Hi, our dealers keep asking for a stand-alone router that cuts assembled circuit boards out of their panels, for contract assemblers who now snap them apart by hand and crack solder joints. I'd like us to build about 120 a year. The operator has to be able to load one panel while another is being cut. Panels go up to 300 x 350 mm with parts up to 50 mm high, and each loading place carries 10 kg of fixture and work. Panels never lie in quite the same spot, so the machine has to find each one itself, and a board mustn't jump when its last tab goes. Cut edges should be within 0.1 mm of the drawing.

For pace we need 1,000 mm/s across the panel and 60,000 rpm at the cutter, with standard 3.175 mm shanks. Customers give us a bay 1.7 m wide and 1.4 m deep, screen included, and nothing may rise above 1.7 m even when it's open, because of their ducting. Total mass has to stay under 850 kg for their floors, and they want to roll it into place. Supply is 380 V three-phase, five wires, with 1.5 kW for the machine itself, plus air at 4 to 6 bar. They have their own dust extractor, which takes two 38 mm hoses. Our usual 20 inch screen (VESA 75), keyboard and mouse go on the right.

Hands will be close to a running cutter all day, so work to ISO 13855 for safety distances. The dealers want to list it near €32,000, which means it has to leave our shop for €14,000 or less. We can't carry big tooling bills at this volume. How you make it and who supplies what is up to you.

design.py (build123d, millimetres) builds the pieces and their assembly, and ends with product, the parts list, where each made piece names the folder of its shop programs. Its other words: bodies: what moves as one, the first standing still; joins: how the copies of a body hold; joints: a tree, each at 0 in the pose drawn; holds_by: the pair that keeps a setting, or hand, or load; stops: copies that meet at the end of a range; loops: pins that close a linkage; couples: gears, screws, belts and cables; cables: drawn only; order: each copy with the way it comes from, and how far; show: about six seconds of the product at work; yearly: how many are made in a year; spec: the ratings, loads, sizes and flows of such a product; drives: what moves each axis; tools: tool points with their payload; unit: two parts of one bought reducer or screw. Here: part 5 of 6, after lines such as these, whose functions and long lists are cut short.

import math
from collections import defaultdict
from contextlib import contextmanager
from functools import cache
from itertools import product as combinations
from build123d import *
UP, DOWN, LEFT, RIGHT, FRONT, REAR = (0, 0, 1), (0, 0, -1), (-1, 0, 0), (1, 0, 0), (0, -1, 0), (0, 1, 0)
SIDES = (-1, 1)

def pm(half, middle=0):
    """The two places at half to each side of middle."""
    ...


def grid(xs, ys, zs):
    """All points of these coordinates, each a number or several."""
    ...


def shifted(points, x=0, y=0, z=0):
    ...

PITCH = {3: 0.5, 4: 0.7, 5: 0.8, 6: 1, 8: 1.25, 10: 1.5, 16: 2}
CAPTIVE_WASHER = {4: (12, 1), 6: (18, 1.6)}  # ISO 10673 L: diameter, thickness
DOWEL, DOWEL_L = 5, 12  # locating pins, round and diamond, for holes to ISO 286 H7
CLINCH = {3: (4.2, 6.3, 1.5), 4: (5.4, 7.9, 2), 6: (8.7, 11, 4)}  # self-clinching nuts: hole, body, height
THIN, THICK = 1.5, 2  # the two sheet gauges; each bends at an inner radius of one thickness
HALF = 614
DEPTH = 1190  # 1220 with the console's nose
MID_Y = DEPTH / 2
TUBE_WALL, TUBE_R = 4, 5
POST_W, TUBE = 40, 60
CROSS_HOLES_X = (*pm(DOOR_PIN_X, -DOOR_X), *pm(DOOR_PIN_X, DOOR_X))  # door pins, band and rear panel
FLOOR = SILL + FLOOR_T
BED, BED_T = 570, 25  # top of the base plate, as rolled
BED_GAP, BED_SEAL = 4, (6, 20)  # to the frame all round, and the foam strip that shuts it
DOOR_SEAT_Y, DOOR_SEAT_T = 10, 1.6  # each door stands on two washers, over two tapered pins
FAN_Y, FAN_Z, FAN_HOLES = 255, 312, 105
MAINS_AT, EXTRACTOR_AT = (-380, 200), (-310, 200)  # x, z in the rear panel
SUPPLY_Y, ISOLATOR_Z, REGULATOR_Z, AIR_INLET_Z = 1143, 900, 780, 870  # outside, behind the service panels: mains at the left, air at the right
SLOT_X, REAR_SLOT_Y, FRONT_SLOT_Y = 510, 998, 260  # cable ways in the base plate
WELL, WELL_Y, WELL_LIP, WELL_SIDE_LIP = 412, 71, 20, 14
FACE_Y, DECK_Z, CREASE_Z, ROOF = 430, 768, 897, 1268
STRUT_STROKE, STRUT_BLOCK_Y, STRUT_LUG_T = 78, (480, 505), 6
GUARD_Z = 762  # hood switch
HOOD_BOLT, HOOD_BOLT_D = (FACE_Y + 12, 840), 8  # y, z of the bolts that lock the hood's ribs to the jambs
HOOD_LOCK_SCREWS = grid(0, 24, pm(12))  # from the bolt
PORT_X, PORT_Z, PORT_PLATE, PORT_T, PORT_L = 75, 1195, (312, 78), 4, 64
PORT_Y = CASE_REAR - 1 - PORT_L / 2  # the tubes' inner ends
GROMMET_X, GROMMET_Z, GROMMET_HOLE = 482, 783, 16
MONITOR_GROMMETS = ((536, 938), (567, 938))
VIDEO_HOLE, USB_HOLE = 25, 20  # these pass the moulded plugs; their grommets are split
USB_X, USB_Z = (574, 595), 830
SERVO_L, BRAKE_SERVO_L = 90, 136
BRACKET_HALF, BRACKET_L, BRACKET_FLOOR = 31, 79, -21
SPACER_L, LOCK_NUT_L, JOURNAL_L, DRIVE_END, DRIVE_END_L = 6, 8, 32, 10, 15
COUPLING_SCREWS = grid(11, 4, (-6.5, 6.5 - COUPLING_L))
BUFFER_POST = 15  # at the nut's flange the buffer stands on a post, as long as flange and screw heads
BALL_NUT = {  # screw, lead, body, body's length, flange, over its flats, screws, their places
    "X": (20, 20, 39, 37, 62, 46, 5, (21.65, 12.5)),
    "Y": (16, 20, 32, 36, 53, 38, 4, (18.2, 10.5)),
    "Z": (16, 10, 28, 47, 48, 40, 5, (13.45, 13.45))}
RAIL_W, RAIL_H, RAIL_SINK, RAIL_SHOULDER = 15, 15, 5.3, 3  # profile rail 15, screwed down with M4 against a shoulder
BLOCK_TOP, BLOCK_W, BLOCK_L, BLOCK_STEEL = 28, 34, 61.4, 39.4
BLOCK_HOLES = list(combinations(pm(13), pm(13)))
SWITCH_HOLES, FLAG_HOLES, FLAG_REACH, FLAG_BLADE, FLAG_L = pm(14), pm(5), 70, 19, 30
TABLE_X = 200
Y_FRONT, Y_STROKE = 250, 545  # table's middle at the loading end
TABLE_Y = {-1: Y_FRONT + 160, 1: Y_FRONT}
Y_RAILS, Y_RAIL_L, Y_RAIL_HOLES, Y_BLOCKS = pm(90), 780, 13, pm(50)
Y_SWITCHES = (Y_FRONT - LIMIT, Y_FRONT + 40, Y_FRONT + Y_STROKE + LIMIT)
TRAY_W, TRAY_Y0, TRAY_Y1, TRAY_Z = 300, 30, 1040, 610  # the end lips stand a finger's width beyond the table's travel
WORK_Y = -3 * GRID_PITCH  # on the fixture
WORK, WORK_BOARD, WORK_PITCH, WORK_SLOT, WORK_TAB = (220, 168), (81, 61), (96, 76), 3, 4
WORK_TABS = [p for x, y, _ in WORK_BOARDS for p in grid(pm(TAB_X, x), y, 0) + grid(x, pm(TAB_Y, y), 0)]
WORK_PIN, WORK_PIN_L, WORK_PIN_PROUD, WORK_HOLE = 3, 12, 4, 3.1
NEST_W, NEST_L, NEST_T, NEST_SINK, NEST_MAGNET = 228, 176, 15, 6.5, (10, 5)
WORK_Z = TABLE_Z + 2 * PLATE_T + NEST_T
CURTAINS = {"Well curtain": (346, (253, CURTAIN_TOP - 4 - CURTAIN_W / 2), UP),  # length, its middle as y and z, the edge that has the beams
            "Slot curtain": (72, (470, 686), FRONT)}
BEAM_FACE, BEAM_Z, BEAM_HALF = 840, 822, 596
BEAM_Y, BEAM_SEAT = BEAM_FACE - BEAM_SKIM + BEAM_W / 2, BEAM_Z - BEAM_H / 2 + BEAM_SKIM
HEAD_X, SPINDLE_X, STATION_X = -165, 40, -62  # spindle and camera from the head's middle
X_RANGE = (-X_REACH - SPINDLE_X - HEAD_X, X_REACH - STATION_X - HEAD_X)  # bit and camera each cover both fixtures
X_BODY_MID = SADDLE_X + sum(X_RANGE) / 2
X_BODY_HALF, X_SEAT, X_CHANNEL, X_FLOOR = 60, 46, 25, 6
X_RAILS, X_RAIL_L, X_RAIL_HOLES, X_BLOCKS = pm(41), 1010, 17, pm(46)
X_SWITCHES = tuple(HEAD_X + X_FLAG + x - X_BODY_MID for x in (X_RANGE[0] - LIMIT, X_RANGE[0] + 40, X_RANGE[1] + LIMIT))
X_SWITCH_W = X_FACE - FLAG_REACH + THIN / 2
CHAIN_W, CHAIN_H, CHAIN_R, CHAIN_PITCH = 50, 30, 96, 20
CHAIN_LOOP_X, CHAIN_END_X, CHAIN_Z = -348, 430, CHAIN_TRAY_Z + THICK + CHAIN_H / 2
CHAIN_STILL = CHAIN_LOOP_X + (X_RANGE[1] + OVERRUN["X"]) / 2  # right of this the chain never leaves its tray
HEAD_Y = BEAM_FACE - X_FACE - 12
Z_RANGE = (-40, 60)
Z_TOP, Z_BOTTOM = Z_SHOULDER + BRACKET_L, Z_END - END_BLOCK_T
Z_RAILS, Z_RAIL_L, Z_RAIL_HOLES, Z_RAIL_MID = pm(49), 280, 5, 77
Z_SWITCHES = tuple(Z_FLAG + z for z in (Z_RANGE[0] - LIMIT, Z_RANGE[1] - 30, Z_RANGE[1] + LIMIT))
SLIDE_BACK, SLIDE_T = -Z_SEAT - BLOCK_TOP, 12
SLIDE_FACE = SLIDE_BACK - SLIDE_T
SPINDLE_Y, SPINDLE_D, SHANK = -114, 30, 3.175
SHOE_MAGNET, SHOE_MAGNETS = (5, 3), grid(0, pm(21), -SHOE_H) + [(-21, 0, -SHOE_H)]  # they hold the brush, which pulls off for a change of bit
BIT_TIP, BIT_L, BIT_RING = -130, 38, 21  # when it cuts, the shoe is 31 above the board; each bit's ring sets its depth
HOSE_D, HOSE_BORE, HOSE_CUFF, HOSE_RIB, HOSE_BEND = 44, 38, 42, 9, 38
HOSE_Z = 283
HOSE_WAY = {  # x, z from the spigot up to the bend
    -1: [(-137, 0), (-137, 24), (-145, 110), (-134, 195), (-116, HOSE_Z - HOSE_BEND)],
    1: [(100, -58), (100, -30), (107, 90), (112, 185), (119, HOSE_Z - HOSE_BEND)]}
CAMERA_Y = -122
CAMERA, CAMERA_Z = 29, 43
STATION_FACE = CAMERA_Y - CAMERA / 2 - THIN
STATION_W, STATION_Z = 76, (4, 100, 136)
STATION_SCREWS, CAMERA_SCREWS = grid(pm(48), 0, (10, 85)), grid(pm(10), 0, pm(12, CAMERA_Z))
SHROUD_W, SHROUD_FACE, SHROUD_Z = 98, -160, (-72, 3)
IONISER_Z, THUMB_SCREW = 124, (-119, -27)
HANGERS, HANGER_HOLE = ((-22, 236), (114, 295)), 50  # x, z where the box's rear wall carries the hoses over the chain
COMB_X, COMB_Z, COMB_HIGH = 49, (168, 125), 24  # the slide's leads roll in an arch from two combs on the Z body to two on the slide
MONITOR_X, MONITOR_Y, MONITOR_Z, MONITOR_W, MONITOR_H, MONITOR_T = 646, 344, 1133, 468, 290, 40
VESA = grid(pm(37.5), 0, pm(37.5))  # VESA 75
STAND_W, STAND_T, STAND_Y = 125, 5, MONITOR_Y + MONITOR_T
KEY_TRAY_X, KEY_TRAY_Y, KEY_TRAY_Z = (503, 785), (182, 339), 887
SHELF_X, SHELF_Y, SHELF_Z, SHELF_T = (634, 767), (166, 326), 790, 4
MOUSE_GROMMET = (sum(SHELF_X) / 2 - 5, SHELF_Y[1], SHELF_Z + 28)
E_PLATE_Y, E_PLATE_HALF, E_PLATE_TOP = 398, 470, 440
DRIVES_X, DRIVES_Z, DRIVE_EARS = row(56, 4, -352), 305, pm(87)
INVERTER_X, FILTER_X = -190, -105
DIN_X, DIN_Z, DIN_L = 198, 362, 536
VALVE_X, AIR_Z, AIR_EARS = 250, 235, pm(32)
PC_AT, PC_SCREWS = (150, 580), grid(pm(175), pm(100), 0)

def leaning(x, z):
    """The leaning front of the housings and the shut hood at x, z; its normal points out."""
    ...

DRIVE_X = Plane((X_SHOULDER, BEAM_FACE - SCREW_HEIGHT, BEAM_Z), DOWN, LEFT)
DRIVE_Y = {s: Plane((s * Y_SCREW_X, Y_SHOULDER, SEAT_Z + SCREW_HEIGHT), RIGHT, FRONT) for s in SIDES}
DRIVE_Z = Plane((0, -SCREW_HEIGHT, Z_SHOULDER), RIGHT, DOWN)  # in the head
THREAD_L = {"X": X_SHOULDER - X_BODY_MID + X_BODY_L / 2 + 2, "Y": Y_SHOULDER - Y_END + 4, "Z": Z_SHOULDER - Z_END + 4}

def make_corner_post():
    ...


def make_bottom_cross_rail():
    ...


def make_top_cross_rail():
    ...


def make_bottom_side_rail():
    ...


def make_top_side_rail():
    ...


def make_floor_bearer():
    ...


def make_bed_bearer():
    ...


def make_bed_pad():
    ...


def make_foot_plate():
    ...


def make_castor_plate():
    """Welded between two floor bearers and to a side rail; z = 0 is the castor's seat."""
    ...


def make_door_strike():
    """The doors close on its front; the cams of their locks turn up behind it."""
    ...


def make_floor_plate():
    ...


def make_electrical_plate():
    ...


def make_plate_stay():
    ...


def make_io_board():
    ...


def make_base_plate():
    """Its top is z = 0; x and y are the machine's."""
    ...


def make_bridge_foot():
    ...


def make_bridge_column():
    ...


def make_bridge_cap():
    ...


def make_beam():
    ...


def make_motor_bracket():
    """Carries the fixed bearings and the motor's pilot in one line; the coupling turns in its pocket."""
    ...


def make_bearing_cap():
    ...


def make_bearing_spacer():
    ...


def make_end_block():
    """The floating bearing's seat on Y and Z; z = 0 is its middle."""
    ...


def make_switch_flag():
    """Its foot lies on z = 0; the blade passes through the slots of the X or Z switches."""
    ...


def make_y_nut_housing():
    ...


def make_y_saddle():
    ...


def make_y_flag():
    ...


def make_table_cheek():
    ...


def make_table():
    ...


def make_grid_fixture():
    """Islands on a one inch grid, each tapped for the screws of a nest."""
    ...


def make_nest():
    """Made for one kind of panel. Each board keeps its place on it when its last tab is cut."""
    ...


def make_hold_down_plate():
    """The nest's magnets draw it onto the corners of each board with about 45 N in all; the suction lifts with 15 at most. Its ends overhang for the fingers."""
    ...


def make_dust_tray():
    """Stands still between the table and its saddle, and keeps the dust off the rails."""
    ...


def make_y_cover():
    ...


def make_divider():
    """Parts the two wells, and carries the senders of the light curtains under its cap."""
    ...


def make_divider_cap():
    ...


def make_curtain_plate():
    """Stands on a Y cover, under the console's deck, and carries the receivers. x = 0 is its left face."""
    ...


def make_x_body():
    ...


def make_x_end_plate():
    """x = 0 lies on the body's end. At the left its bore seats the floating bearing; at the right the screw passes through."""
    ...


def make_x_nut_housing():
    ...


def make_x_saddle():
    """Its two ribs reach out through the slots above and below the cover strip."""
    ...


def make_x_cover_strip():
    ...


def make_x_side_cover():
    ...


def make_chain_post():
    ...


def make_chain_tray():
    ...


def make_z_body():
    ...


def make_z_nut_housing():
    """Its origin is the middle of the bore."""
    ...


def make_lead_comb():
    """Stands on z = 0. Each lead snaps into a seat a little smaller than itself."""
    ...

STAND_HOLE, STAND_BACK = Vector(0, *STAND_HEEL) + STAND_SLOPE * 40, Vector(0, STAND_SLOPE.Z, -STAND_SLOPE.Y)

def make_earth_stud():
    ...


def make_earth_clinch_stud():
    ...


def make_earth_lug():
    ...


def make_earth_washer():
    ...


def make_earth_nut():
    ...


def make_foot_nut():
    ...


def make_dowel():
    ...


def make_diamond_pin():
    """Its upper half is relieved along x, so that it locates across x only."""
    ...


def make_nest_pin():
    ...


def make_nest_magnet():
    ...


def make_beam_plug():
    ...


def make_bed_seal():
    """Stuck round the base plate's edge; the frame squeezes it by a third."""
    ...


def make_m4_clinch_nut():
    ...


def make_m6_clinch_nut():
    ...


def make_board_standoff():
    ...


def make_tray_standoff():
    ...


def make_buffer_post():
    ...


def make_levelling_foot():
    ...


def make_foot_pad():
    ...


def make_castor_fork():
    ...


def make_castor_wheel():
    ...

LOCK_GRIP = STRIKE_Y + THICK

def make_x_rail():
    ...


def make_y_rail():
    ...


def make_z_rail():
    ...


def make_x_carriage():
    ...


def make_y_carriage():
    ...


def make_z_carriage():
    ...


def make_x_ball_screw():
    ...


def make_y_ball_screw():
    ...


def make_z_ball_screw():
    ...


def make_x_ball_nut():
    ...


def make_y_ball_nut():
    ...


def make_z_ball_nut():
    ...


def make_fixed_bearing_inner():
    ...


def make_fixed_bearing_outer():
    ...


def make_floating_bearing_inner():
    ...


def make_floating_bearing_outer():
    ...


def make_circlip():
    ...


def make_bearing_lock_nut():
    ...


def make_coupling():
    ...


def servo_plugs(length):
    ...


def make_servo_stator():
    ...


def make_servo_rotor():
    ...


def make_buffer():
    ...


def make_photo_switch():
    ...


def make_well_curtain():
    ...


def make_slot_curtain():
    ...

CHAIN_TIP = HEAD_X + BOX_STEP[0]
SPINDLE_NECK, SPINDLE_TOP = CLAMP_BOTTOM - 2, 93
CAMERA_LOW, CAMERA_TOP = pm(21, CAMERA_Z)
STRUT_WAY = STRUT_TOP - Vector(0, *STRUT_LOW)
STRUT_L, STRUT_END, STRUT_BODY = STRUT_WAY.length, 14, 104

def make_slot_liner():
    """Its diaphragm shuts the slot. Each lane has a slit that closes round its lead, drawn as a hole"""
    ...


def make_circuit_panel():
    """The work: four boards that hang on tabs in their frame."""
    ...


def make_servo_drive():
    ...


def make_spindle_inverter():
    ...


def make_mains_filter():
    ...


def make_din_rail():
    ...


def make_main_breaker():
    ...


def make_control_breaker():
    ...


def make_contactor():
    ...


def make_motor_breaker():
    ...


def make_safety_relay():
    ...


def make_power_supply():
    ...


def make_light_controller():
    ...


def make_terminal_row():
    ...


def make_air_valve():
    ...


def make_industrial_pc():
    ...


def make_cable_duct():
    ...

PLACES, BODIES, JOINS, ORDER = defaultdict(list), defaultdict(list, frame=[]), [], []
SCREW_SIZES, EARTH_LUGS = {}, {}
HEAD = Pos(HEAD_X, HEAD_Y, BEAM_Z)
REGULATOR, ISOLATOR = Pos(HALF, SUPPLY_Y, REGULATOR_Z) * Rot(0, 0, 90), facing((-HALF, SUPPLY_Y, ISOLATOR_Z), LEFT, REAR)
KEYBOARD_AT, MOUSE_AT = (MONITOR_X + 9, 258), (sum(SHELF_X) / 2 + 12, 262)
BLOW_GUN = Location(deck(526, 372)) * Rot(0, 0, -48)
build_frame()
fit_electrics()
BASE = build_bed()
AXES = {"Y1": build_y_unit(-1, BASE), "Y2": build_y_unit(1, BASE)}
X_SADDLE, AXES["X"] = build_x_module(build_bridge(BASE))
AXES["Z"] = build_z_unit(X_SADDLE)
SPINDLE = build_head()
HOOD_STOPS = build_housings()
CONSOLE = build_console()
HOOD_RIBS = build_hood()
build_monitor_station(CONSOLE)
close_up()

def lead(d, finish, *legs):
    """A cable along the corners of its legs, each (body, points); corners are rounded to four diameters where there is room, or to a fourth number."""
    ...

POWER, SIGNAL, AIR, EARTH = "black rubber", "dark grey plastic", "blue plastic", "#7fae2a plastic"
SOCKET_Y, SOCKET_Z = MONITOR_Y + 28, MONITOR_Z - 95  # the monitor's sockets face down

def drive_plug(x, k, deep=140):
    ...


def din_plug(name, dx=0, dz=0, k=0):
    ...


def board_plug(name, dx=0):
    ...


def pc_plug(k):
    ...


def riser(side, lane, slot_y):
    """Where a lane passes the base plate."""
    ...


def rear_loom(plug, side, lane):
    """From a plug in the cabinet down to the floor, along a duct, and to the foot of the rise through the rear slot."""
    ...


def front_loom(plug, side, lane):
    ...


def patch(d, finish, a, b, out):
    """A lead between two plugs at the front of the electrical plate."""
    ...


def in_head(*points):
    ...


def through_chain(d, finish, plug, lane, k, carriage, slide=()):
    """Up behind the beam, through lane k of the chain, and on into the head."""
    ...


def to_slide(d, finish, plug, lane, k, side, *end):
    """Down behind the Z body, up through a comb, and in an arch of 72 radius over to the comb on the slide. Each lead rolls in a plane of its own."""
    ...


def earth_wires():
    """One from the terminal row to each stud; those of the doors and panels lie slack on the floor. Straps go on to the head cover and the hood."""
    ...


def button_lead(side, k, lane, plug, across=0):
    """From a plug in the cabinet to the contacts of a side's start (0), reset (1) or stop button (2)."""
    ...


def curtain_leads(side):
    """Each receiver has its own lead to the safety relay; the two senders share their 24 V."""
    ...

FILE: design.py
def cables():
    runs = []
    for k, s in enumerate(SIDES):  # Y motors, encoders and switches
        at = Location(DRIVE_Y[s]) * Pos(0, 0, -BRACKET_L) * Rot(0, 0, -90 * s)
        for lane, (d, finish), plug in zip((3 + s * 2, 3 + s), ((7, POWER), (6, SIGNAL)), servo_plugs(SERVO_L)):
            end, (x, y) = (at * Pos(plug)).position, riser(s, lane, REAR_SLOT_Y)
            runs.append(lead(d, finish, ("frame", rear_loom(drive_plug(DRIVES_X[k], 7 - d), s, lane) + [(x, y, end.Z), (end.X + s * 15, end.Y, end.Z), tuple(end)])))
        (x, y), row_x, z = riser(s, 7, REAR_SLOT_Y), s * TABLE_X + 6.5, BED + 4
        runs.append(lead(4, SIGNAL, ("frame", rear_loom(board_plug(f"Y{k + 1}"), s, 7) + [(x, y, BED + 18), (s * 470, y + 32, BED + 18), (s * 440, y + 36, z), (row_x + 25, y + 36, z), (row_x + 25, Y_SWITCHES[2], z + 2), (row_x, Y_SWITCHES[2], z + 2)])))
        for a, b in zip(Y_SWITCHES, Y_SWITCHES[1:]):
            runs.append(lead(3, SIGNAL, ("frame", [(row_x, a + 3, z + 2), (row_x + 16, a + 3, z + 2), (row_x + 16, b - 3, z + 2), (row_x, b - 3, z + 2)])))
    at = Location(DRIVE_X) * Pos(0, 0, -BRACKET_L) * Rot(0, 0, 90)
    for lane, (d, finish), plug in zip((2, 6), ((7, POWER), (6, SIGNAL)), servo_plugs(SERVO_L)):  # X motor
        end, (x, y) = (at * Pos(plug)).position, riser(1, lane, REAR_SLOT_Y)
        runs.append(lead(d, finish, ("frame", rear_loom(drive_plug(DRIVES_X[2], 7 - d), 1, lane) + [(x, y, 905), (end.X, end.Y, 905), tuple(end)])))
    (x, y), row_y, z = riser(1, 0, REAR_SLOT_Y), BEAM_FACE - X_SWITCH_W + 6.5, BEAM_Z + X_BODY_HALF + 7.5
    stations = [X_BODY_MID + v for v in X_SWITCHES]
    runs.append(lead(4, SIGNAL, ("frame", rear_loom(board_plug("X"), 1, 0) + [(x, y, z + 3), (x, row_y + 20, z + 3), (stations[2] + 3, row_y + 20, z), (stations[2] + 3, row_y, z)])))
    for a, b in zip(stations, stations[1:]):
        runs.append(lead(3, SIGNAL, ("frame", [(a + 3, row_y, z), (a + 3, row_y + 14, z), (b - 3, row_y + 14, z), (b - 3, row_y, z)])))
    power, encoder = (Z_TOP - p[2] for p in servo_plugs(BRAKE_SERVO_L))
    switch_y, nozzle = SLIDE_BACK + FLAG_REACH + 6, STATION_FACE - 10.5
    runs += [
        through_chain(7, POWER, drive_plug(DRIVES_X[3], 0), 8, 0, [(0, 70, power), (0, 4, power)]),  # Z motor and brake
        through_chain(6, SIGNAL, drive_plug(DRIVES_X[3], 1), 9, 1, [(8, 70, encoder), (0, 4, encoder)]),
        through_chain(4, SIGNAL, board_plug("Z"), 10, 2, [(-30, 120, 318), (-76, 50, 318), (-76, 50, Z_SWITCHES[2]), (-76, switch_y, Z_SWITCHES[2])]),
        to_slide(7, POWER, drive_plug(INVERTER_X, 0), 11, 3, 1, (SPINDLE_X, SPINDLE_Y, 100), (SPINDLE_X, SPINDLE_Y, SPINDLE_TOP)),
        to_slide(4, POWER, (VALVE_X - 10, E_PLATE_Y - 28, AIR_Z), 12, 4, 1, (SPINDLE_X + 11, SPINDLE_Y, 85), (SPINDLE_X + 11, SPINDLE_Y, 55)),  # spindle's cooling and sealing air
        to_slide(5, SIGNAL, pc_plug(4), 13, 5, -1, (STATION_X + 4, CAMERA_Y + 10, 85), (STATION_X + 4, CAMERA_Y + 10, CAMERA_TOP)),
        to_slide(4, SIGNAL, din_plug("Light controller"), 14, 6, -1, (STATION_X + 21, CAMERA_Y + 14, 80), (STATION_X + 21, CAMERA_Y + 14, CAMERA_LOW - 64)),
        to_slide(7, POWER, (VALVE_X + 10, E_PLATE_Y - 28, AIR_Z), 15, 7, -1, (-16, SLIDE_FACE - COMB_HIGH, 107), (14, SLIDE_FACE - COMB_HIGH, 70), (14, nozzle, 70), (14, nozzle, IONISER_Z),
                 (STATION_X + 52, nozzle, IONISER_Z))]  # ioniser's air and 24 V, in one sleeve
    beside = STATION_X - STATION_W / 2 - 5  # ionised air goes down past the ring light, and blows over the board
    runs.append(lead(4, POWER, ("Z slide", in_head((STATION_X - 52, nozzle, IONISER_Z), (STATION_X - 66, nozzle, IONISER_Z), (STATION_X - 66, nozzle, 95), (beside, nozzle, 70), (beside, CAMERA_Y, 30),
                                                   (beside, CAMERA_Y, SHROUD_Z[0] + 14), (beside + 9, CAMERA_Y, SHROUD_Z[0] + 2)))))
    for a, b in zip(Z_SWITCHES, Z_SWITCHES[1:]):
        runs.append(lead(3, SIGNAL, ("carriage", in_head((-76, switch_y - 13, a + 3), (-76, switch_y - 27, a + 3), (-76, switch_y - 27, b - 3), (-76, switch_y - 13, b - 3)))))
    tip, top = CHAIN_LOOP_X - CHAIN_R, CHAIN_Z + 2 * CHAIN_R
    for y in pm((CHAIN_W - CHAIN_H) / 2, BEAM_Y):  # the stretch of the chain that rolls, without its links
        runs.append(lead(CHAIN_H, "black plastic", ("frame", [(CHAIN_STILL + 1, y, CHAIN_Z + 0.1)]), ("carriage", [(tip, y, CHAIN_Z + 0.1, CHAIN_R), (tip, y, top, CHAIN_R), (CHAIN_TIP - 3, y, top)])))
    for s in SIDES:  # start, reset and stop buttons
        for k in range(3):
            plug = din_plug("Safety relay", 6 * k - 24, 12 * s) if k else board_plug("left" if s < 0 else "right", -3.5)
            runs.append(button_lead(s, k, k + 2, plug))
        runs += curtain_leads(s)
        (x, y), (bolt_y, bolt_z) = riser(s, 17, FRONT_SLOT_Y), HOOD_BOLT
        runs.append(lead(5, SIGNAL, ("frame", front_loom(din_plug("Safety relay", 12 * s, 18), s, 17) + [(x, y, 660), (x, 520, 660), (x, 520, bolt_z), (s * 470, 520, bolt_z), (s * 470, bolt_y + 35, bolt_z)])))  # hood lock
    x, y = riser(1, 0, FRONT_SLOT_Y)
    runs.append(lead(4, SIGNAL, ("frame", front_loom(din_plug("Safety relay"), 1, 0) + [(x, y, 670), (x, 535, 670), (WELL - 6, 535, 700), (WELL - 6, 535, GUARD_Z), (WELL - 6, FACE_Y + 54, GUARD_Z)])))  # hood switch
    for k, ((gx, gz), plug) in enumerate(zip(MONITOR_GROMMETS, (pc_plug(0), din_plug("Control breaker", 5, -12)))):  # monitor, supply
        hole, (x, y) = leaning(gx, gz), riser(1, 5 + k, FRONT_SLOT_Y)
        inside, outside = (tuple(hole.from_local_coords((0, 0, v))) for v in (-45, 40))
        droop = [(gx - 12, 350, 925), (gx - 24, SOCKET_Y, 985), (gx - 24, SOCKET_Y, SOCKET_Z)]
        runs.append(lead(6, POWER, ("frame", front_loom(plug, 1, 5 + k) + [(x, y, 640), (x, inside[1], 640), inside, outside, *droop])))
    for k, ux in enumerate(USB_X):
        x, y = riser(1, 12 + k, FRONT_SLOT_Y)
        runs.append(lead(4, SIGNAL, ("frame", front_loom(pc_plug(2 + k), 1, 12 + k) + [(x, y, 655), (ux - 12, 500, 655), (ux, 500, USB_Z), (ux, FACE_Y + 22, USB_Z)])))
    x, y = riser(1, 8, FRONT_SLOT_Y)
    gun = [tuple((BLOW_GUN * Pos(v, 0, 14)).position) for v in (-48, -22)]
    runs.append(lead(6, POWER, ("frame", front_loom((VALVE_X + 8, E_PLATE_Y - 28, AIR_Z - 9), 1, 8) + [(x, y, 685), (GROMMET_X, 475, 685), (GROMMET_X, 475, GROMMET_Z), (GROMMET_X, 412, GROMMET_Z), gun[1]])))
    (x, y), behind = KEYBOARD_AT, STAND_Y + 22
    runs.append(lead(3, POWER, ("frame", [(x, y + 60, KEY_TRAY_Z + 12), *[tuple(STAND_HOLE + STAND_BACK * v + (MONITOR_X, 0, 0)) for v in (-26, 24)], (MONITOR_X, behind, 975), (MONITOR_X + 80, behind, 1000),
                                          (MONITOR_X + 80, SOCKET_Y, 1010), (MONITOR_X + 80, SOCKET_Y, SOCKET_Z)])))
    (x, y), (hole, _, z) = MOUSE_AT, MOUSE_GROMMET
    runs.append(lead(3, POWER, ("frame", [(x - 4, y + 40, SHELF_Z + 20), (hole, SHELF_Y[1] - 11, z), (hole, SHELF_Y[1] + 30, z), (hole - 10, behind, 905), (hole - 10, behind + 6, 990),
                                          (MONITOR_X + 95, behind + 6, 1000), (MONITOR_X + 95, SOCKET_Y, 1010), (MONITOR_X + 95, SOCKET_Y, SOCKET_Z)])))
    (mx, mz), over = MAINS_AT, E_PLATE_TOP + 20
    breaker, terminals, control = din_plug("Main breaker", 0, 12), din_plug("Terminal row", 42, 12), din_plug("Control breaker", -5, -12)
    extractor, (ex, ez), inlet = din_plug("Contactor", -8, -12, 2), EXTRACTOR_AT, pc_plug(1)

    def to_isolator(lane, dy, dz):
        (x, y), end = riser(-1, lane, REAR_SLOT_Y), (ISOLATOR * Pos(dy, dz, -THICK - 55)).position
        return [(x, y, 700), (x + 45, end.Y, 780), (x + 45, end.Y, end.Z), tuple(end)]

    (x, y), (air_x, air_y) = riser(-1, 15, REAR_SLOT_Y), riser(1, 20, REAR_SLOT_Y)
    port = lambda along: tuple((REGULATOR * Pos(along, -25, 0)).position)
    runs += [
        lead(12, POWER, ("frame", [(mx, DEPTH + 90, mz), (mx, y, mz), (x, y, mz), *to_isolator(15, 0, 15)])),  # mains, five wires
        lead(10, POWER, ("frame", rear_loom(breaker, -1, 17) + to_isolator(17, -14, -15))),
        lead(8, POWER, ("frame", rear_loom(terminals, -1, 19) + to_isolator(19, 14, -15))),  # neutral and earth
        lead(12, POWER, ("frame", [extractor, (extractor[0], 225, extractor[2]), (extractor[0], 225, over), (extractor[0], 560, over), (ex, 900, ez), (ex, DEPTH + 90, ez)])),  # out to the extractor
        lead(7, POWER, ("frame", [control, (control[0], 250, control[2]), (control[0], 250, over), (352, 470, over), (352, inlet[1], inlet[2]), inlet])),  # the PC's supply
        lead(8, AIR, ("frame", [port(130), port(22)])),
        lead(8, AIR, ("frame", rear_loom((VALVE_X - 4, E_PLATE_Y - 28, AIR_Z - 9), 1, 20) + [(air_x, air_y, 700), (air_x, SUPPLY_Y, AIR_INLET_Z), (HALF + 65, SUPPLY_Y, AIR_INLET_Z),
                                                                                             (HALF + 55, SUPPLY_Y - 70, AIR_INLET_Z - 30), port(-75), port(-22)])),
        lead(4, SIGNAL, ("frame", [din_plug("Terminal row", 35), (435, 300, DIN_Z), (560, 300, DIN_Z), (560, 740, FAN_Z), (HALF - 24, 750, FAN_Z), (HALF - 24, MID_Y + FAN_Y - 60, FAN_Z)])),
        patch(8, POWER, din_plug("Main breaker", -15, -12), drive_plug(FILTER_X, 3, 70), 270),
        patch(8, POWER, drive_plug(FILTER_X, 2, 70), din_plug("Contactor", -10, 10), 250),
        patch(6, POWER, din_plug("Contactor", 10, -10), din_plug("Contactor", -10, 10, 1), 280),
        patch(6, POWER, din_plug("Main breaker", 15, -12), din_plug("Motor breaker", 0, 12), 262),
        patch(6, POWER, din_plug("Motor breaker", 0, -12), din_plug("Contactor", 0, 10, 2), 272),
        *[patch(3, SIGNAL, din_plug("Contactor", 18, 0, k), din_plug("Safety relay", -12 - 6 * k), 244 - 8 * k) for k in (0, 1)],  # mirror contacts
        patch(4, POWER, din_plug("Main breaker", 15, 12), din_plug("Control breaker", 0, 12), 300),
        patch(5, POWER, din_plug("Control breaker", 0, -12), din_plug("Power supply", -15, -12), 240),
        patch(5, POWER, din_plug("Power supply", 15, 12), din_plug("Terminal row", -35), 255),
        patch(4, SIGNAL, din_plug("Terminal row", -20), din_plug("Safety relay", 6, -18), 232),
        patch(4, SIGNAL, din_plug("Terminal row", -45), din_plug("Light controller", 12, 12), 310),
        patch(4, SIGNAL, din_plug("Safety relay", -6, 18), din_plug("Contactor", 12, 12, 1), 258),
        patch(4, SIGNAL, din_plug("Safety relay", -6, -18), din_plug("Contactor", 12, 12), 225),
        patch(5, POWER, din_plug("Terminal row", 15), board_plug("supply"), 270),
        patch(4, SIGNAL, board_plug("valve"), (VALVE_X, E_PLATE_Y - 28, AIR_Z + 30), 335),
        patch(3, SIGNAL, board_plug("ioniser"), (VALVE_X + 14, E_PLATE_Y - 28, AIR_Z + 6), 350),  # on along the ioniser's air tube
        patch(4, SIGNAL, board_plug("extractor"), din_plug("Contactor", 12, -12, 2), 285),
        patch(4, SIGNAL, din_plug("Safety relay", 6, 18), board_plug("left", 3.5), 248),  # the relay reports its state
        patch(4, SIGNAL, drive_plug(INVERTER_X - 4, 1), board_plug("right", 3.5), 205),  # spindle alarm
        patch(4, SIGNAL, board_plug("brake"), din_plug("Safety relay", 18, -6), 238),  # the brake's 24 V pass a contact of the relay,
        patch(4, SIGNAL, din_plug("Safety relay", 6, 6), drive_plug(DRIVES_X[3] + 5, 0), 215)]  # and go on in the Z motor's cable
    for k, x in enumerate((*DRIVES_X, INVERTER_X)):  # supply, control supply, safe torque off and command of each drive
        runs.append(patch(6, POWER, din_plug("Contactor", 8 * k - 16, -12, 1), drive_plug(x - 4, 3), 210 - 7 * k))
        runs.append(patch(4, POWER, din_plug("Control breaker", 5, 4 * k - 8), drive_plug(x + 5, 3), 165 - 6 * k))
        runs.append(patch(4, SIGNAL, din_plug("Safety relay", 6 * k - 12, -6), drive_plug(x - 4, 2), 130 - 6 * k))
        plug, port = drive_plug(x + 4, 2), pc_plug(5 + k)
        runs.append(lead(5, SIGNAL, ("frame", [port, (360 + 7 * k, port[1], port[2]), (360 + 7 * k, port[1], over), (plug[0], 470 + 7 * k, over), (plug[0], 175, over - 6), (plug[0], 175, plug[2]), plug])))
    plug = board_plug("card")
    runs.append(lead(7, SIGNAL, ("frame", [(plug[0], PC_AT[1], FLOOR + 135), (plug[0], PC_AT[1], over), (plug[0], 285, over), (plug[0], 285, plug[2]), plug])))
    cuff, ((left, left_z), (right, right_z)) = SPINDLE_Y + HOSE_BEND + 22, HANGERS
    carried = ([(HOSE_WAY[-1][-1][0], 138, left_z, 47), (left, 138, left_z, 47), (left, 290, left_z, 55)], [(right, 120, right_z, 60), (right, 280, right_z, 55)])
    hanging = ([(-225, 1005, 885, 60), (-135, 1135, 885, 60), (-135, 1095, 1030, 70)], [(235, 1000, 1032, 60), (190, 1085, 1085, 60)])
    for s, on_head, free in zip(SIDES, carried, hanging):  # the hoses go on through the hangers and hang free behind the chain, without their ribs
        x = HOSE_WAY[s][-1][0]
        runs.append(lead(HOSE_CUFF, "#cfc4b8 plastic", ("Z slide", in_head((x, cuff, HOSE_Z), (x, cuff + 55, HOSE_Z))), ("carriage", in_head(*on_head)),
                         ("frame", free + [(s * PORT_X, 1095, PORT_Z), (s * PORT_X, PORT_Y, PORT_Z)])))
    runs += [button_lead(s, 0, 9, din_plug("Safety relay", -18, 18 * s), 8 * s) for s in SIDES]  # each start button's second contact and lamp
    return runs + earth_wires()


# ================================================================ pieces
WHITE, BLACK, BLACK_ANODISED, ANODISED = "#d3d4cb paint", "#17191d paint", "#1b1c20 anodised aluminium", "aluminium"
STEEL, SHEET, ALUMINIUM = "mild steel S235", "steel DC01", "aluminium 6061-T6"


def made(material, finish, names, **words):
    return {name: {"folder": name.lower().replace(" ", "_"), "material": material, "finish": finish, **words} for name in names.split(", ")}


def bought(name, material, finish, grams, *threads, **words):
    return {"bought": name, "material": material, "finish": finish, "grams": grams, **({"threads": [t for group in threads for t in group]} if threads else {}), **words}


def thread(male, d, points, way, length, pitch=None):
    return [{"male": male, "d": d, "pitch": pitch or PITCH[d], "from": list(p), "to": [a + length * b for a, b in zip(p, way)]} for p in points]


def female(*sizes):
    return thread(False, *sizes)


def male(*sizes):
    return thread(True, *sizes)


ORIGIN = [(0, 0, 0)]


def guide_pieces(axis, length):
    name = f"profile rail and carriage {RAIL_W}, standard, double wipers, self-lubricating, {length} long, 11.4 kN"
    return {f"{axis} rail": bought(name, "bearing steel", "ground steel", round(1.45 * length)),
            f"{axis} carriage": bought(name, "bearing steel", "ground steel", 180, female(4, [(x, y, BLOCK_TOP) for x, y in BLOCK_HOLES], DOWN, 6))}


def ball_screw_pieces(axis, per_metre, grams, load):
    name = f"ball screw and nut {BALL_NUT[axis][0]} x {BALL_NUT[axis][1]}, ground C5, preloaded, self-lubricating, thread {THREAD_L[axis]:.0f} long, {load} kN"
    return {f"{axis} ball screw": bought(name, "bearing steel", "bright steel", round(per_metre * THREAD_L[axis]) + 40, male(12, [(0, 0, -JOURNAL_L)], UP, 12, 1)),
            f"{axis} ball nut": bought(name, "bearing steel", "grey steel", grams)}


SERVO_NAME = "AC servo motor 400 W, 60 frame, 220 V 2.8 A, 1.27 N m, peak 3.8 N m, 3000 rpm, 17-bit encoder"
BRAKE_SERVO_NAME = SERVO_NAME + ", 24 V spring brake 1.3 N m"
SPINDLE_NAME = "brushless motor spindle 350 W, 60000 rpm, 0.06 N m, 30 mm barrel, 3.175 collet, air cooled, Hall sensors"

STRUT_NAME = f"gas spring 6/15, stroke {STRUT_STROKE}, length {STRUT_L:.0f}, 200 N, ball sockets"
STOP_NAME, BUTTON_NAME = "emergency stop button 22 mm, twist release, 2 NC", "push button 22 mm, momentary, 2 NO, lit 24 V"
FOOT_NAME, CASTOR_NAME = "levelling foot M16, base 105, rubber pad, 1000 kg", "swivel castor 65, plate 90 x 90, 100 high, 500 kg"
LOCK_NAME, PULL_NAME, HINGE_NAME = "cam lock 19 x 20, cam 36, keyed alike", "recessed pull 90 x 40", "butt hinge 62 x 64, zinc die-cast"
GLAND_NAME, INLET_NAME, ISOLATOR_NAME = "cable gland M25", "bulkhead push-in fitting 8 mm, M14", "main isolator switch, enclosed, IP65, 3 poles, with neutral and earth terminals, 400 V 25 A"
FIXED_NAME, GUN_NAME = "angular contact ball bearing 7001, 12 x 28 x 8, sealed, matched pair", "air blow gun with long nozzle"
FLOAT_NAME = "deep groove ball bearing 6000-2RS, 10 x 26 x 8, sealed"
HOSE_NAME, BRUSH_NAME = "suction hose 38, clear polyurethane with wire helix", "antistatic ring brush 34, bristles 26 long, steel back"
FAN_THREADS = female(4, grid(0, pm(FAN_HOLES / 2), pm(FAN_HOLES / 2)), LEFT, 12)

PIECES = {
    **made(STEEL, WHITE, "Corner post, Top cross rail, Bottom side rail, Top side rail, Floor bearer, Bed bearer, Bed pad, Foot plate, Castor plate, Floor plate"),
    **made(STEEL, WHITE, "Bottom cross rail", threads=female(6, grid(CROSS_HOLES_X, DOOR_SEAT_Y - TUBE / 2, TUBE / 2), DOWN, TUBE_WALL)),
    **made(STEEL, "#8f918c paint", "Base plate, Bridge foot, Bridge column, Bridge cap, Beam, Divider, Divider cap"),
    **made(SHEET, WHITE, "Door strike, Door, Side panel, Rear panel, Console skin, Left console cheek, Right console cheek, Left side wall, Right side wall, Service panel, Left shoulder, Right shoulder, "
                         "Jamb, Hood stop, Roof, Rear wall, Hood skin, Hood rib"),
    **made(STEEL, WHITE, "Door keeper, Strut bracket, Strut lug, Window strip, Rear window frame, Port plate, Port tube, Arm backing plate"),
    **made(SHEET, BLACK, "Black band, Button plate, Dust tray, Y cover, Chain tray, Camera housing, Camera lid, Light shroud, Head cover, Cable box, Keyboard tray"),
    **made(STEEL, BLACK, "Curtain plate, Left hose stay, Right hose stay, Monitor stand, Mouse shelf, Arm wall plate, Arm tube, Arm front plate"),
    **made(SHEET, "zinc steel", "Switch flag, Y flag, Hold down plate"),
    **made(STEEL, "blackened steel", "Bearing cap"),
    **made("galvanised steel DX51D", "zinc steel", "Electrical plate, Plate stay"),
    **made("free-cutting steel 11SMnPb30", "blackened steel", "Bearing spacer"),
    **made("stainless steel 303", "stainless steel", "Door pin", threads=male(6, [(0, 0, -7)], UP, 7 - DOOR_SEAT_T)),
    **made(ALUMINIUM, ANODISED, "X end plate, X nut housing, X saddle, Y nut housing, Y saddle, Z nut housing, Grid fixture, Nest"),
    **made("aluminium 6063-T6", ANODISED, "X body, X cover strip"),
    **made("aluminium 5052-H32", ANODISED, "X side cover"),
    **made(ALUMINIUM, BLACK_ANODISED, "Motor bracket, End block, Table cheek, Table, Chain post, Z body, Z slide, Spindle clamp, Clamp cap, Head side plate"),
    **made("PA12", "black plastic", "Dust shoe, Suction nozzle, Lead comb"),
    **made("acrylic", "#1f3f8f plastic", "Hood window"),
    **made("acrylic", "clear", "Rear pane"),
    **made("FR4", "green plastic", "IO board"),
    **{name: {"bought": f"{'ISO4762' if head == 'Cap' else 'ISO7380'} M{m}x{length}"} for name, (head, m, length) in SCREW_SIZES.items() if head != "Washer"},
    **{name: bought(f"socket cap screw M{m} x {length} with captive washer {CAPTIVE_WASHER[m][0]}, ISO 10644, 8.8", "steel", "zinc steel", 2 * m - 5.5, male(m, ORIGIN, DOWN, length - CAPTIVE_WASHER[m][1]))
       for name, (head, m, length) in SCREW_SIZES.items() if head == "Washer"},
    "M4 nut": {"bought": "ISO4032 M4"},
    "Earth clinch stud": {"bought": "STUD M6x16"},
    "Earth nut": {"bought": "ISO4032 M6"},
    "Earth stud": bought("weld stud M6 x 16, ISO 13918 PT, steel 4.8, copper plated", STEEL, "copper plated steel", 3, male(6, [(0, 0, 2)], UP, 14)),
    "Earth lug": bought("earth ring terminal M6, uninsulated crimp lug, 4 mm2", "copper, tinned", "tin", 2),
    "Earth washer": bought("serrated lock washer DIN 6798 A 6.4", "spring steel", "zinc steel", 0.4),
    "Foot nut": {"bought": "ISO4035 M16"},
    "Dowel": bought(f"round locating dowel pin {DOWEL} p6 x {DOWEL_L}, hardened and ground", "tool steel O1", "ground steel", 1.8),
    "Diamond pin": bought(f"diamond dowel pin {DOWEL} p6 x {DOWEL_L}, hardened and ground", "tool steel O1", "ground steel", 1.5),
    "Nest pin": {"bought": f"ISO2338 {WORK_PIN}x{WORK_PIN_L}"},
    **{name: {"bought": f"MAGNET {d}x{t}"} for name, (d, t) in (("Nest magnet", NEST_MAGNET), ("Shoe magnet", SHOE_MAGNET))},
    "Bed seal": bought(f"self-adhesive foam seal {BED_SEAL[0]} x {BED_SEAL[1]}, closed-cell EPDM, from the roll", "foam", "black rubber", 70),
    "Beam plug": bought("ribbed end plug for tube 120 x 100", "LDPE", "black plastic", 45),
    **{f"M{m} clinch nut": {"bought": f"CLINCH M{m}"} for m in CLINCH},
    "Door seat": {"bought": "ISO7089 M6"},
    "Board standoff": {"bought": "STANDOFF M3x8"},
    "Floating bearing inner": bought(FLOAT_NAME, "bearing steel", "bright steel", 10),
    "Floating bearing outer": bought(FLOAT_NAME, "bearing steel", "bright steel", 10),
    "Fixed bearing inner": bought(FIXED_NAME, "bearing steel", "bright steel", 7),
    "Fixed bearing outer": bought(FIXED_NAME, "bearing steel", "bright steel", 15),
    "Circlip": bought("external circlip DIN 471 10 x 1", "spring steel", "blackened steel", 0.4, flexible=True),
    "Bearing lock nut": bought("precision lock nut M12 x 1 with locking screw", "steel C45", "blackened steel", 13, female(12, ORIGIN, UP, LOCK_NUT_L, 1)),
    "Coupling": bought("clamping disc coupling 32 x 34, bores 10 and 14, 4 N m", ALUMINIUM, ANODISED, 60, female(4, shifted(COUPLING_SCREWS, y=-4.5), FRONT, 9)),
    "Buffer": bought("urethane buffer 12 x 20, M4 stud", "TPU", "#c9a23a plastic", 4, male(4, ORIGIN, DOWN, 7)),
    "Buffer post": bought(f"hexagon standoff M4 x {BUFFER_POST}, male and female", "steel", "zinc steel", 9, male(4, ORIGIN, DOWN, 7), female(4, [(0, 0, BUFFER_POST)], DOWN, 9)),
    **{name: bought(f"safety light curtain, type 4, finger resolution, slim bar {length} long, sender or receiver, 24 V 2 W", "aluminium", "black paint", round(0.35 * length)) for name, (length, *_) in CURTAINS.items()},
    "Photo switch": bought("slotted photo switch, home and limit sensor, 24 V", "PBT-GF30", "black plastic", 6),
    "Tray standoff": bought(f"hexagon standoff M5 x {TRAY_Z - BED}, male and female", "steel", "zinc steel", 26, male(5, ORIGIN, DOWN, 8), female(5, [(0, 0, TRAY_Z - BED)], DOWN, 12)),
    **guide_pieces("X", X_RAIL_L), **guide_pieces("Y", Y_RAIL_L), **guide_pieces("Z", Z_RAIL_L),
    **ball_screw_pieces("X", 2.3, 380, 11.1), **ball_screw_pieces("Y", 1.45, 240, 7.1), **ball_screw_pieces("Z", 1.45, 240, 10.8),
    "Servo stator": bought(SERVO_NAME, "aluminium", "black paint", 950), "Servo rotor": bought(SERVO_NAME, "steel", "bright steel", 350),
    "Brake servo stator": bought(BRAKE_SERVO_NAME, "aluminium", "black paint", 1400), "Brake servo rotor": bought(BRAKE_SERVO_NAME, "steel", "bright steel", 380),
    "Spindle body": bought(SPINDLE_NAME, "stainless steel 420", "stainless steel", 430), "Spindle rotor": bought(SPINDLE_NAME, "steel", "bright steel", 90),
    "Spindle cap": bought(SPINDLE_NAME, "aluminium", "black paint", 30), "Spindle plug": bought(SPINDLE_NAME, "brass", "nickel", 25),
    "Router bit": bought("carbide PCB router bit 2 mm, shank 3.175 x 38, with depth ring", "tungsten carbide", "grey steel", 4),
    "Brush back": bought(BRUSH_NAME, "steel DC01", "blackened steel", 18), "Brush ring": bought(BRUSH_NAME, "PA6", "black plastic", 3, flexible=True),
    "Left dust hose": bought(HOSE_NAME, "TPU", "#cfc4b8 plastic", 130), "Right dust hose": bought(HOSE_NAME, "TPU", "#cfc4b8 plastic", 150),
    "Port cuff": bought("hose cuff 38, polyurethane", "TPU", "#cfc4b8 plastic", 8),
    "Hose clip": bought("worm-drive hose clip 32-50", "stainless steel 304", "stainless steel", 18),
    "Chain run": bought("cable chain 22 x 44, radius 96, 1200 long, with its fixed bracket", "PA6-GF30", "black plastic", 420),
    "Chain end": bought("end flange for a cable chain 22 x 44", "PA6-GF30", "black plastic", 6),
    "Camera": bought("CCD camera 1.3 megapixels, C-mount, USB 5 V 2 W", "aluminium", "black paint", 65, female(3, shifted(CAMERA_SCREWS, y=-CAMERA / 2), REAR, 5.5), female(25.4, [(0, 0, CAMERA_LOW)], UP, 5, 0.794)),
    "Lens": bought("C-mount lens 25 mm, filter thread M27 x 0.5", "aluminium", "black paint", 90, male(25.4, ORIGIN, UP, 4, 0.794), female(27, [(0, 0, -64)], UP, 4, 0.5)),
    "Ring light": bought("LED ring light 60, 24 V 3 W", "aluminium", "black paint", 70, male(27, ORIGIN, UP, 3.5, 0.5)),
    "Ioniser": bought("ionising air nozzle 24 V 2 W", "aluminium", "aluminium", 80),
    "Thumb screw": bought("knurled thumb screw M5 x 60", "brass", "brass", 22, male(5, [(0, 0, -60)], UP, 25)),
    "Levelling foot": bought(FOOT_NAME, "steel", "chrome", 900, male(16, [(0, 0, 44)], UP, 72)), "Foot pad": bought(FOOT_NAME, "rubber NBR", "#d9641e rubber", 80),
    "Castor fork": bought(CASTOR_NAME, "steel", "zinc steel", 800), "Castor wheel": bought(CASTOR_NAME, "PA6", "black plastic", 120),
    "Door pull": bought(PULL_NAME, "zinc", "chrome", 85), "Pull liner": bought(PULL_NAME, "ABS", "black plastic", 4),
    "Lock barrel": bought(LOCK_NAME, "zinc", "chrome", 20, male(19, ORIGIN, DOWN, 19, 1)), "Lock nut": bought(LOCK_NAME, "steel", "zinc steel", 3, female(19, [(0, 0, -THIN)], DOWN, 3, 1)),
    "Lock plug": bought(LOCK_NAME, "zinc", "chrome", 16, male(6, [(0, 0, -LOCK_GRIP)], DOWN, 7)), "Lock cam": bought(LOCK_NAME, "steel", "zinc steel", 12, female(6, [(0, 0, -LOCK_GRIP)], DOWN, 6)),
    "Hinge roof leaf": bought(HINGE_NAME, "zinc", "dark grey paint", 50), "Hinge hood leaf": bought(HINGE_NAME, "zinc", "dark grey paint", 45),
    "Ball stud": bought(STRUT_NAME, "steel", "zinc steel", 6, male(6, ORIGIN, DOWN, 6)), "Gas spring tube": bought(STRUT_NAME, STEEL, "black paint", 65), "Gas spring rod": bought(STRUT_NAME, "steel C45", "blackened steel", 32),
    "Strut sleeve": bought(STRUT_NAME, STEEL, "black paint", 38), "Strut collar": bought(STRUT_NAME, "PA6", "#d9782e plastic", 2),
    "Hood switch": bought("coded magnetic safety switch, 2 NC, 24 V", "PBT-GF30", "dark grey plastic", 25, female(4, grid(0, 0, pm(12)), LEFT, 10)),
    "Hood lock": bought("solenoid bolt lock for a guard, bolt 8, locked by spring, 24 V 8 W to release, bolt monitored, auxiliary release, 1000 N", "zinc", "black paint", 600, female(4, HOOD_LOCK_SCREWS, RIGHT, 10)),
    "Hood switch magnet": bought("coded actuator for a safety switch", "PBT-GF30", "dark grey plastic", 25, female(4, grid(0, 0, pm(9)), REAR, 10)),
    **{f"{kind} body": bought(name, "zinc", "chrome", 30, male(22, ORIGIN, DOWN, 18, 1.5)) for kind, name in (("Button", BUTTON_NAME), ("Emergency stop", STOP_NAME))},
    **{f"{kind} contacts": bought(name, "PA6", "grey plastic", 32, female(22, [(0, 0, -THIN - THICK)], DOWN, 16, 1.5)) for kind, name in (("Button", BUTTON_NAME), ("Emergency stop", STOP_NAME))},
    "Start cap": bought(BUTTON_NAME, "PC", "#1f8a4c plastic", 3), "Reset cap": bought(BUTTON_NAME, "PC", "#dfe3df plastic", 3), "Emergency stop head": bought(STOP_NAME, "PA6", "#c8202c plastic", 14),
    **{name: bought(f"split rubber grommet for a {hole} hole in {t} mm sheet", "rubber EPDM", "black rubber", round(hole / 12)) for name, hole, t in (
        ("Grommet", GROMMET_HOLE, THICK), ("Monitor grommet", VIDEO_HOLE, THICK), ("Shelf grommet", USB_HOLE, SHELF_T), ("Stand grommet", USB_HOLE, STAND_T), ("Hose grommet", HANGER_HOLE, THICK))},
    "Slot liner": bought("diaphragm grommet 70 x 44, slit for 21 cables, IP54", "rubber EPDM", "black rubber", 20),
    "USB socket": bought("USB A panel socket, push-in", "PA6", "black plastic", 5),
    "Blow gun": bought(GUN_NAME, "acetal (POM)", "#1e6fc0 plastic", 60), "Blow gun nozzle": bought(GUN_NAME, "PA6", "black plastic", 8),
    "Monitor": bought("monitor 20 inch with USB hub, 230 V 18 W, VESA 75", "ABS", "#16181c plastic", 2100, female(4, shifted(VESA, y=MONITOR_T), FRONT, 10)),
    "Keyboard": bought("compact USB keyboard", "ABS", "#1c1d21 plastic", 300),
    "Mouse": bought("USB mouse", "ABS", "black plastic", 80),
    "Circuit panel": bought("panel of four circuit boards, the work", "FR4", "green plastic", 100, prop=True),
    "Servo drive": bought("AC servo drive 400 W, 220 V, 2.8 A, peak 9 A, own control supply, safe torque off, dynamic braking", "PC-ABS V0", "dark grey plastic", 1000),
    "Spindle inverter": bought("spindle inverter 400 W, 220 V, 1000 Hz, own control supply, safe torque off, braking resistor, load monitor", "PC-ABS V0", "light grey plastic", 1500),
    "Mains filter": bought("mains filter, three phases and neutral, 400 V 16 A", "steel", "zinc steel", 1100),
    "DIN rail": bought("top-hat rail 35 x 7.5", "steel", "zinc steel", 170),
    "Main breaker": bought("circuit breaker, 3 poles, 400 V 16 A", "PA6 V0", "white plastic", 330),
    "Control breaker": bought("circuit breaker, 1 pole, 230 V 6 A", "PA6 V0", "white plastic", 110),
    "Contactor": bought("contactor, 3 poles and mirror contact, 400 V 12 A, coil 24 V", "PA6 V0", "grey plastic", 480),
    "Motor breaker": bought("motor protection circuit breaker, 3 poles, 400 V, 6.3 to 10 A, phase-loss sensitive", "PA6 V0", "grey plastic", 290),
    "Safety relay": bought("configurable safety relay, 24 inputs, 8 outputs with on-delay and off-delay, feedback loop, manual reset, 24 V", "PA6 V0", "yellow plastic", 260),
    "Power supply": bought("power supply for top-hat rail, 230 V to 24 V 10 A", "aluminium", "aluminium", 1000),
    "Light controller": bought("LED light controller 24 V 1 A", "PC-ABS V0", "black plastic", 160),
    "Terminal row": bought("terminal blocks, 20 ways, 24 A, twelve for earth, four with 2 A fuses", "PA6 V0", "grey plastic", 170),
    "Air valve": bought("solenoid valve 3/2, 24 V 3 W, 8 bar", "aluminium", "aluminium", 170),
    "Air regulator": bought("air filter and regulator with gauge, 10 bar", "aluminium", "light grey paint", 330),
    "Industrial PC": bought("industrial PC with four-axis motion card, 230 V 150 W", "steel", "#3a3d42 paint", 7500),
    "Cable duct": bought("slotted cable duct 72 x 50", "PVC", "grey plastic", 260),
    "Cabinet fan": bought("filter fan 120 with mat, IP54, 24 V 4 W", "PBT-GF30", "black plastic", 205, FAN_THREADS),
    "Outlet filter": bought("outlet filter 120 with mat, IP54", "ABS", "black plastic", 45, FAN_THREADS),
    "Mains gland": bought(GLAND_NAME, "PA6", "black plastic", 18, male(25, ORIGIN, DOWN, 12, 1.5)), "Mains gland nut": bought(GLAND_NAME, "PA6", "black plastic", 3, female(25, ORIGIN, UP, 5, 1.5)),
    "Air inlet": bought(INLET_NAME, "brass", "nickel", 25, male(14, ORIGIN, DOWN, 12, 1)), "Air inlet nut": bought(INLET_NAME, "brass", "nickel", 4, female(14, ORIGIN, UP, 4, 1)),
    "Isolator knob": bought(ISOLATOR_NAME, "PA6 V0", "#c8202c plastic", 50, male(22, ORIGIN, DOWN, 14, 1.5)),
    "Isolator body": bought(ISOLATOR_NAME, "PA6 V0", "grey plastic", 130, female(22, [(0, 0, -THICK)], DOWN, 14, 1.5)),
}

SLIDES = {  # body that carries it, body that moves, direction, range, the screw's frame, its lead
    "X": ("frame", "carriage", RIGHT, X_RANGE, Location(DRIVE_X), BALL_NUT["X"][1]),
    "Z": ("carriage", "Z slide", UP, Z_RANGE, HEAD * Location(DRIVE_Z), BALL_NUT["Z"][1]),
    **{name: ("frame", name + " table", REAR, (Y_FRONT - TABLE_Y[s], Y_FRONT + Y_STROKE - TABLE_Y[s]), Location(DRIVE_Y[s]), BALL_NUT["Y"][1]) for name, s in zip(("Y1", "Y2"), SIDES)}}
SERVO_TORQUE, SERVO_PEAK, SERVO_RPM, SCREW_EFFICIENCY = 1.27, 3.8, 3000, 0.9
TOOL_POINT = (HEAD_X + SPINDLE_X, HEAD_Y + SPINDLE_Y, BEAM_Z + BIT_TIP)
STRUT_AXIS = [round(v, 5) for v in STRUT_WAY.normalized()]


def thrust(torque, lead):
    return round(torque * 2 * math.pi * SCREW_EFFICIENCY / lead * 1000)


def over_panel(dx, dy):
    """The axes' values that bring the bit over a point of the panel on the right table."""
    return {"X": TABLE_X + dx - TOOL_POINT[0], "Y2": round(TOOL_POINT[1] - TABLE_Y[1] - WORK_Y - dy, 1)}


CUT_DEPTH = WORK_Z - 1 - TOOL_POINT[2]


def cut_tab(k, along, turns):
    (x, y, _), (dx, dy) = WORK_TABS[k], [(WORK_TAB / 2 + 1.3) * v for v in along[:2]]
    return [{"move": over_panel(x - dx, y - dy), "seconds": 0.6},
            {"move": {"Z": CUT_DEPTH, "spindle": turns * 360}, "seconds": 0.4},
            {"move": {**over_panel(x + dx, y + dy), "spindle": (turns + 2) * 360}, "seconds": 0.4, "steady": True},
            {"move": {"Z": 0, "spindle": (turns + 4) * 360}, "seconds": 0.3}]


if __name__ == "__main__":
    assembly = Compound(children=[
        *[at * make_corner_post() for at in PLACES["Corner post"]],  # Corner post
        *[at * make_bottom_side_rail() for at in PLACES["Bottom side rail"]],  # Bottom side rail
        *[at * make_top_side_rail() for at in PLACES["Top side rail"]],  # Top side rail
        *[at * make_bottom_cross_rail() for at in PLACES["Bottom cross rail"]],  # Bottom cross rail
        *[at * make_top_cross_rail() for at in PLACES["Top cross rail"]],  # Top cross rail
        *[at * make_floor_bearer() for at in PLACES["Floor bearer"]],  # Floor bearer
        *[at * make_bed_bearer() for at in PLACES["Bed bearer"]],  # Bed bearer
        *[at * make_bed_pad() for at in PLACES["Bed pad"]],  # Bed pad
        *[at * make_door_strike() for at in PLACES["Door strike"]],  # Door strike
        *[at * make_foot_plate() for at in PLACES["Foot plate"]],  # Foot plate
        *[at * make_castor_plate() for at in PLACES["Castor plate"]],  # Castor plate
        *[at * make_earth_stud() for at in PLACES["Earth stud"]],  # Earth stud
        *[at * make_earth_lug() for at in PLACES["Earth lug"]],  # Earth lug
        *[at * make_earth_washer() for at in PLACES["Earth washer"]],  # Earth washer
        *[at * make_earth_nut() for at in PLACES["Earth nut"]],  # Earth nut
        *[at * make_levelling_foot() for at in PLACES["Levelling foot"]],  # Levelling foot
        *[at * make_foot_pad() for at in PLACES["Foot pad"]],  # Foot pad
        *[at * make_foot_nut() for at in PLACES["Foot nut"]],  # Foot nut
        *[at * make_castor_fork() for at in PLACES["Castor fork"]],  # Castor fork
        *[at * make_castor_wheel() for at in PLACES["Castor wheel"]],  # Castor wheel
        *[at * make_floor_plate() for at in PLACES["Floor plate"]],  # Floor plate
        *[at * make_cable_duct() for at in PLACES["Cable duct"]],  # Cable duct
        *[at * make_plate_stay() for at in PLACES["Plate stay"]],  # Plate stay
        *[at * make_m6_clinch_nut() for at in PLACES["M6 clinch nut"]],  # M6 clinch nut
        *[at * make_electrical_plate() for at in PLACES["Electrical plate"]],  # Electrical plate
        *[at * make_m4_clinch_nut() for at in PLACES["M4 clinch nut"]],  # M4 clinch nut
        *[at * make_board_standoff() for at in PLACES["Board standoff"]],  # Board standoff
        *[at * make_io_board() for at in PLACES["IO board"]],  # IO board
        *[at * make_din_rail() for at in PLACES["DIN rail"]],  # DIN rail
        *[at * make_main_breaker() for at in PLACES["Main breaker"]],  # Main breaker
        *[at * make_control_breaker() for at in PLACES["Control breaker"]],  # Control breaker
        *[at * make_contactor() for at in PLACES["Contactor"]],  # Contactor
        *[at * make_motor_breaker() for at in PLACES["Motor breaker"]],  # Motor breaker
        *[at * make_safety_relay() for at in PLACES["Safety relay"]],  # Safety relay
        *[at * make_power_supply() for at in PLACES["Power supply"]],  # Power supply
        *[at * make_light_controller() for at in PLACES["Light controller"]],  # Light controller
        *[at * make_terminal_row() for at in PLACES["Terminal row"]],  # Terminal row
        *[at * make_servo_drive() for at in PLACES["Servo drive"]],  # Servo drive
        *[at * make_spindle_inverter() for at in PLACES["Spindle inverter"]],  # Spindle inverter
        *[at * make_mains_filter() for at in PLACES["Mains filter"]],  # Mains filter
        *[at * make_air_valve() for at in PLACES["Air valve"]],  # Air valve
        *[at * make_industrial_pc() for at in PLACES["Industrial PC"]],  # Industrial PC
        *[at * make_base_plate() for at in PLACES["Base plate"]],  # Base plate
        *[at * make_bed_seal() for at in PLACES["Bed seal"]],  # Bed seal
        *[at * make_slot_liner() for at in PLACES["Slot liner"]],  # Slot liner
        *[at * make_divider() for at in PLACES["Divider"]],  # Divider
        *[at * make_divider_cap() for at in PLACES["Divider cap"]],  # Divider cap
        *[at * make_well_curtain() for at in PLACES["Well curtain"]],  # Well curtain
        *[at * make_slot_curtain() for at in PLACES["Slot curtain"]],  # Slot curtain
        *[at * make_y_rail() for at in PLACES["Y rail"]],  # Y rail
        *[at * make_y_carriage() for at in PLACES["Y carriage"]],  # Y carriage
        *[at * make_photo_switch() for at in PLACES["Photo switch"]],  # Photo switch
        *[at * make_dowel() for at in PLACES["Dowel"]],  # Dowel
        *[at * make_diamond_pin() for at in PLACES["Diamond pin"]],  # Diamond pin
        *[at * make_motor_bracket() for at in PLACES["Motor bracket"]],  # Motor bracket
        *[at * make_fixed_bearing_inner() for at in PLACES["Fixed bearing inner"]],  # Fixed bearing inner
        *[at * make_fixed_bearing_outer() for at in PLACES["Fixed bearing outer"]],  # Fixed bearing outer
        *[at * make_bearing_cap() for at in PLACES["Bearing cap"]],  # Bearing cap
        *[at * make_buffer() for at in PLACES["Buffer"]],  # Buffer
        *[at * make_y_ball_screw() for at in PLACES["Y ball screw"]],  # Y ball screw
        *[at * make_y_ball_nut() for at in PLACES["Y ball nut"]],  # Y ball nut
        *[at * make_y_nut_housing() for at in PLACES["Y nut housing"]],  # Y nut housing
        *[at * make_end_block() for at in PLACES["End block"]],  # End block
        *[at * make_buffer_post() for at in PLACES["Buffer post"]],  # Buffer post
        *[at * make_floating_bearing_inner() for at in PLACES["Floating bearing inner"]],  # Floating bearing inner
        *[at * make_floating_bearing_outer() for at in PLACES["Floating bearing outer"]],  # Floating bearing outer
        *[at * make_circlip() for at in PLACES["Circlip"]],  # Circlip
        *[at * make_bearing_spacer() for at in PLACES["Bearing spacer"]],  # Bearing spacer
        *[at * make_bearing_lock_nut() for at in PLACES["Bearing lock nut"]],  # Bearing lock nut
        *[at * make_coupling() for at in PLACES["Coupling"]],  # Coupling
        *[at * make_servo_stator() for at in PLACES["Servo stator"]],  # Servo stator
        *[at * make_servo_rotor() for at in PLACES["Servo rotor"]],  # Servo rotor
        *[at * make_y_saddle() for at in PLACES["Y saddle"]],  # Y saddle
        *[at * make_y_flag() for at in PLACES["Y flag"]],  # Y flag
        *[at * make_tray_standoff() for at in PLACES["Tray standoff"]],  # Tray standoff
        *[at * make_dust_tray() for at in PLACES["Dust tray"]],  # Dust tray
        *[at * make_y_cover() for at in PLACES["Y cover"]],  # Y cover
        *[at * make_curtain_plate() for at in PLACES["Curtain plate"]],  # Curtain plate
        *[at * make_table_cheek() for at in PLACES["Table cheek"]],  # Table cheek
        *[at * make_table() for at in PLACES["Table"]],  # Table
        *[at * make_grid_fixture() for at in PLACES["Grid fixture"]],  # Grid fixture
        *[at * make_nest() for at in PLACES["Nest"]],  # Nest
        *[at * make_nest_pin() for at in PLACES["Nest pin"]],  # Nest pin
        *[at * make_nest_magnet() for at in PLACES["Nest magnet"]],  # Nest magnet
        *[at * make_circuit_panel() for at in PLACES["Circuit panel"]],  # Circuit panel
        *[at * make_hold_down_plate() for at in PLACES["Hold down plate"]],  # Hold down plate
        *[at * make_bridge_foot() for at in PLACES["Bridge foot"]],  # Bridge foot
        *[at * make_bridge_column() for at in PLACES["Bridge column"]],  # Bridge column
        *[at * make_bridge_cap() for at in PLACES["Bridge cap"]],  # Bridge cap
        *[at * make_beam() for at in PLACES["Beam"]],  # Beam
        *[at * make_beam_plug() for at in PLACES["Beam plug"]],  # Beam plug
        *[at * make_x_body() for at in PLACES["X body"]],  # X body
        *[at * make_x_rail() for at in PLACES["X rail"]],  # X rail
        *[at * make_x_carriage() for at in PLACES["X carriage"]],  # X carriage
        *[at * make_x_end_plate() for at in PLACES["X end plate"]],  # X end plate
        *[at * make_x_ball_screw() for at in PLACES["X ball screw"]],  # X ball screw
        *[at * make_x_ball_nut() for at in PLACES["X ball nut"]],  # X ball nut
        *[at * make_x_nut_housing() for at in PLACES["X nut housing"]],  # X nut housing
        *[at * make_x_saddle() for at in PLACES["X saddle"]],  # X saddle
        *[at * make_x_cover_strip() for at in PLACES["X cover strip"]],  # X cover strip
        *[at * make_x_side_cover() for at in PLACES["X side cover"]],  # X side cover
        *[at * make_chain_post() for at in PLACES["Chain post"]],  # Chain post
        *[at * make_chain_tray() for at in PLACES["Chain tray"]],  # Chain tray
        *[at * make_earth_clinch_stud() for at in PLACES["Earth clinch stud"]],  # Earth clinch stud
        *[at * make_z_body() for at in PLACES["Z body"]],  # Z body
        *[at * make_switch_flag() for at in PLACES["Switch flag"]],  # Switch flag
        *[at * make_lead_comb() for at in PLACES["Lead comb"]],  # Lead comb
        *[at * make_z_rail() for at in PLACES["Z rail"]],  # Z rail
        *[at * make_z_carriage() for at in PLACES["Z carriage"]],  # Z carriage
        *[at * make_z_ball_screw() for at in PLACES["Z ball screw"]],  # Z ball screw
        *[at * make_z_ball_nut() for at in PLACES["Z ball nut"]],  # Z ball nut
        *[at * make_z_nut_housing() for at in PLACES["Z nut housing"]],  # Z nut housing
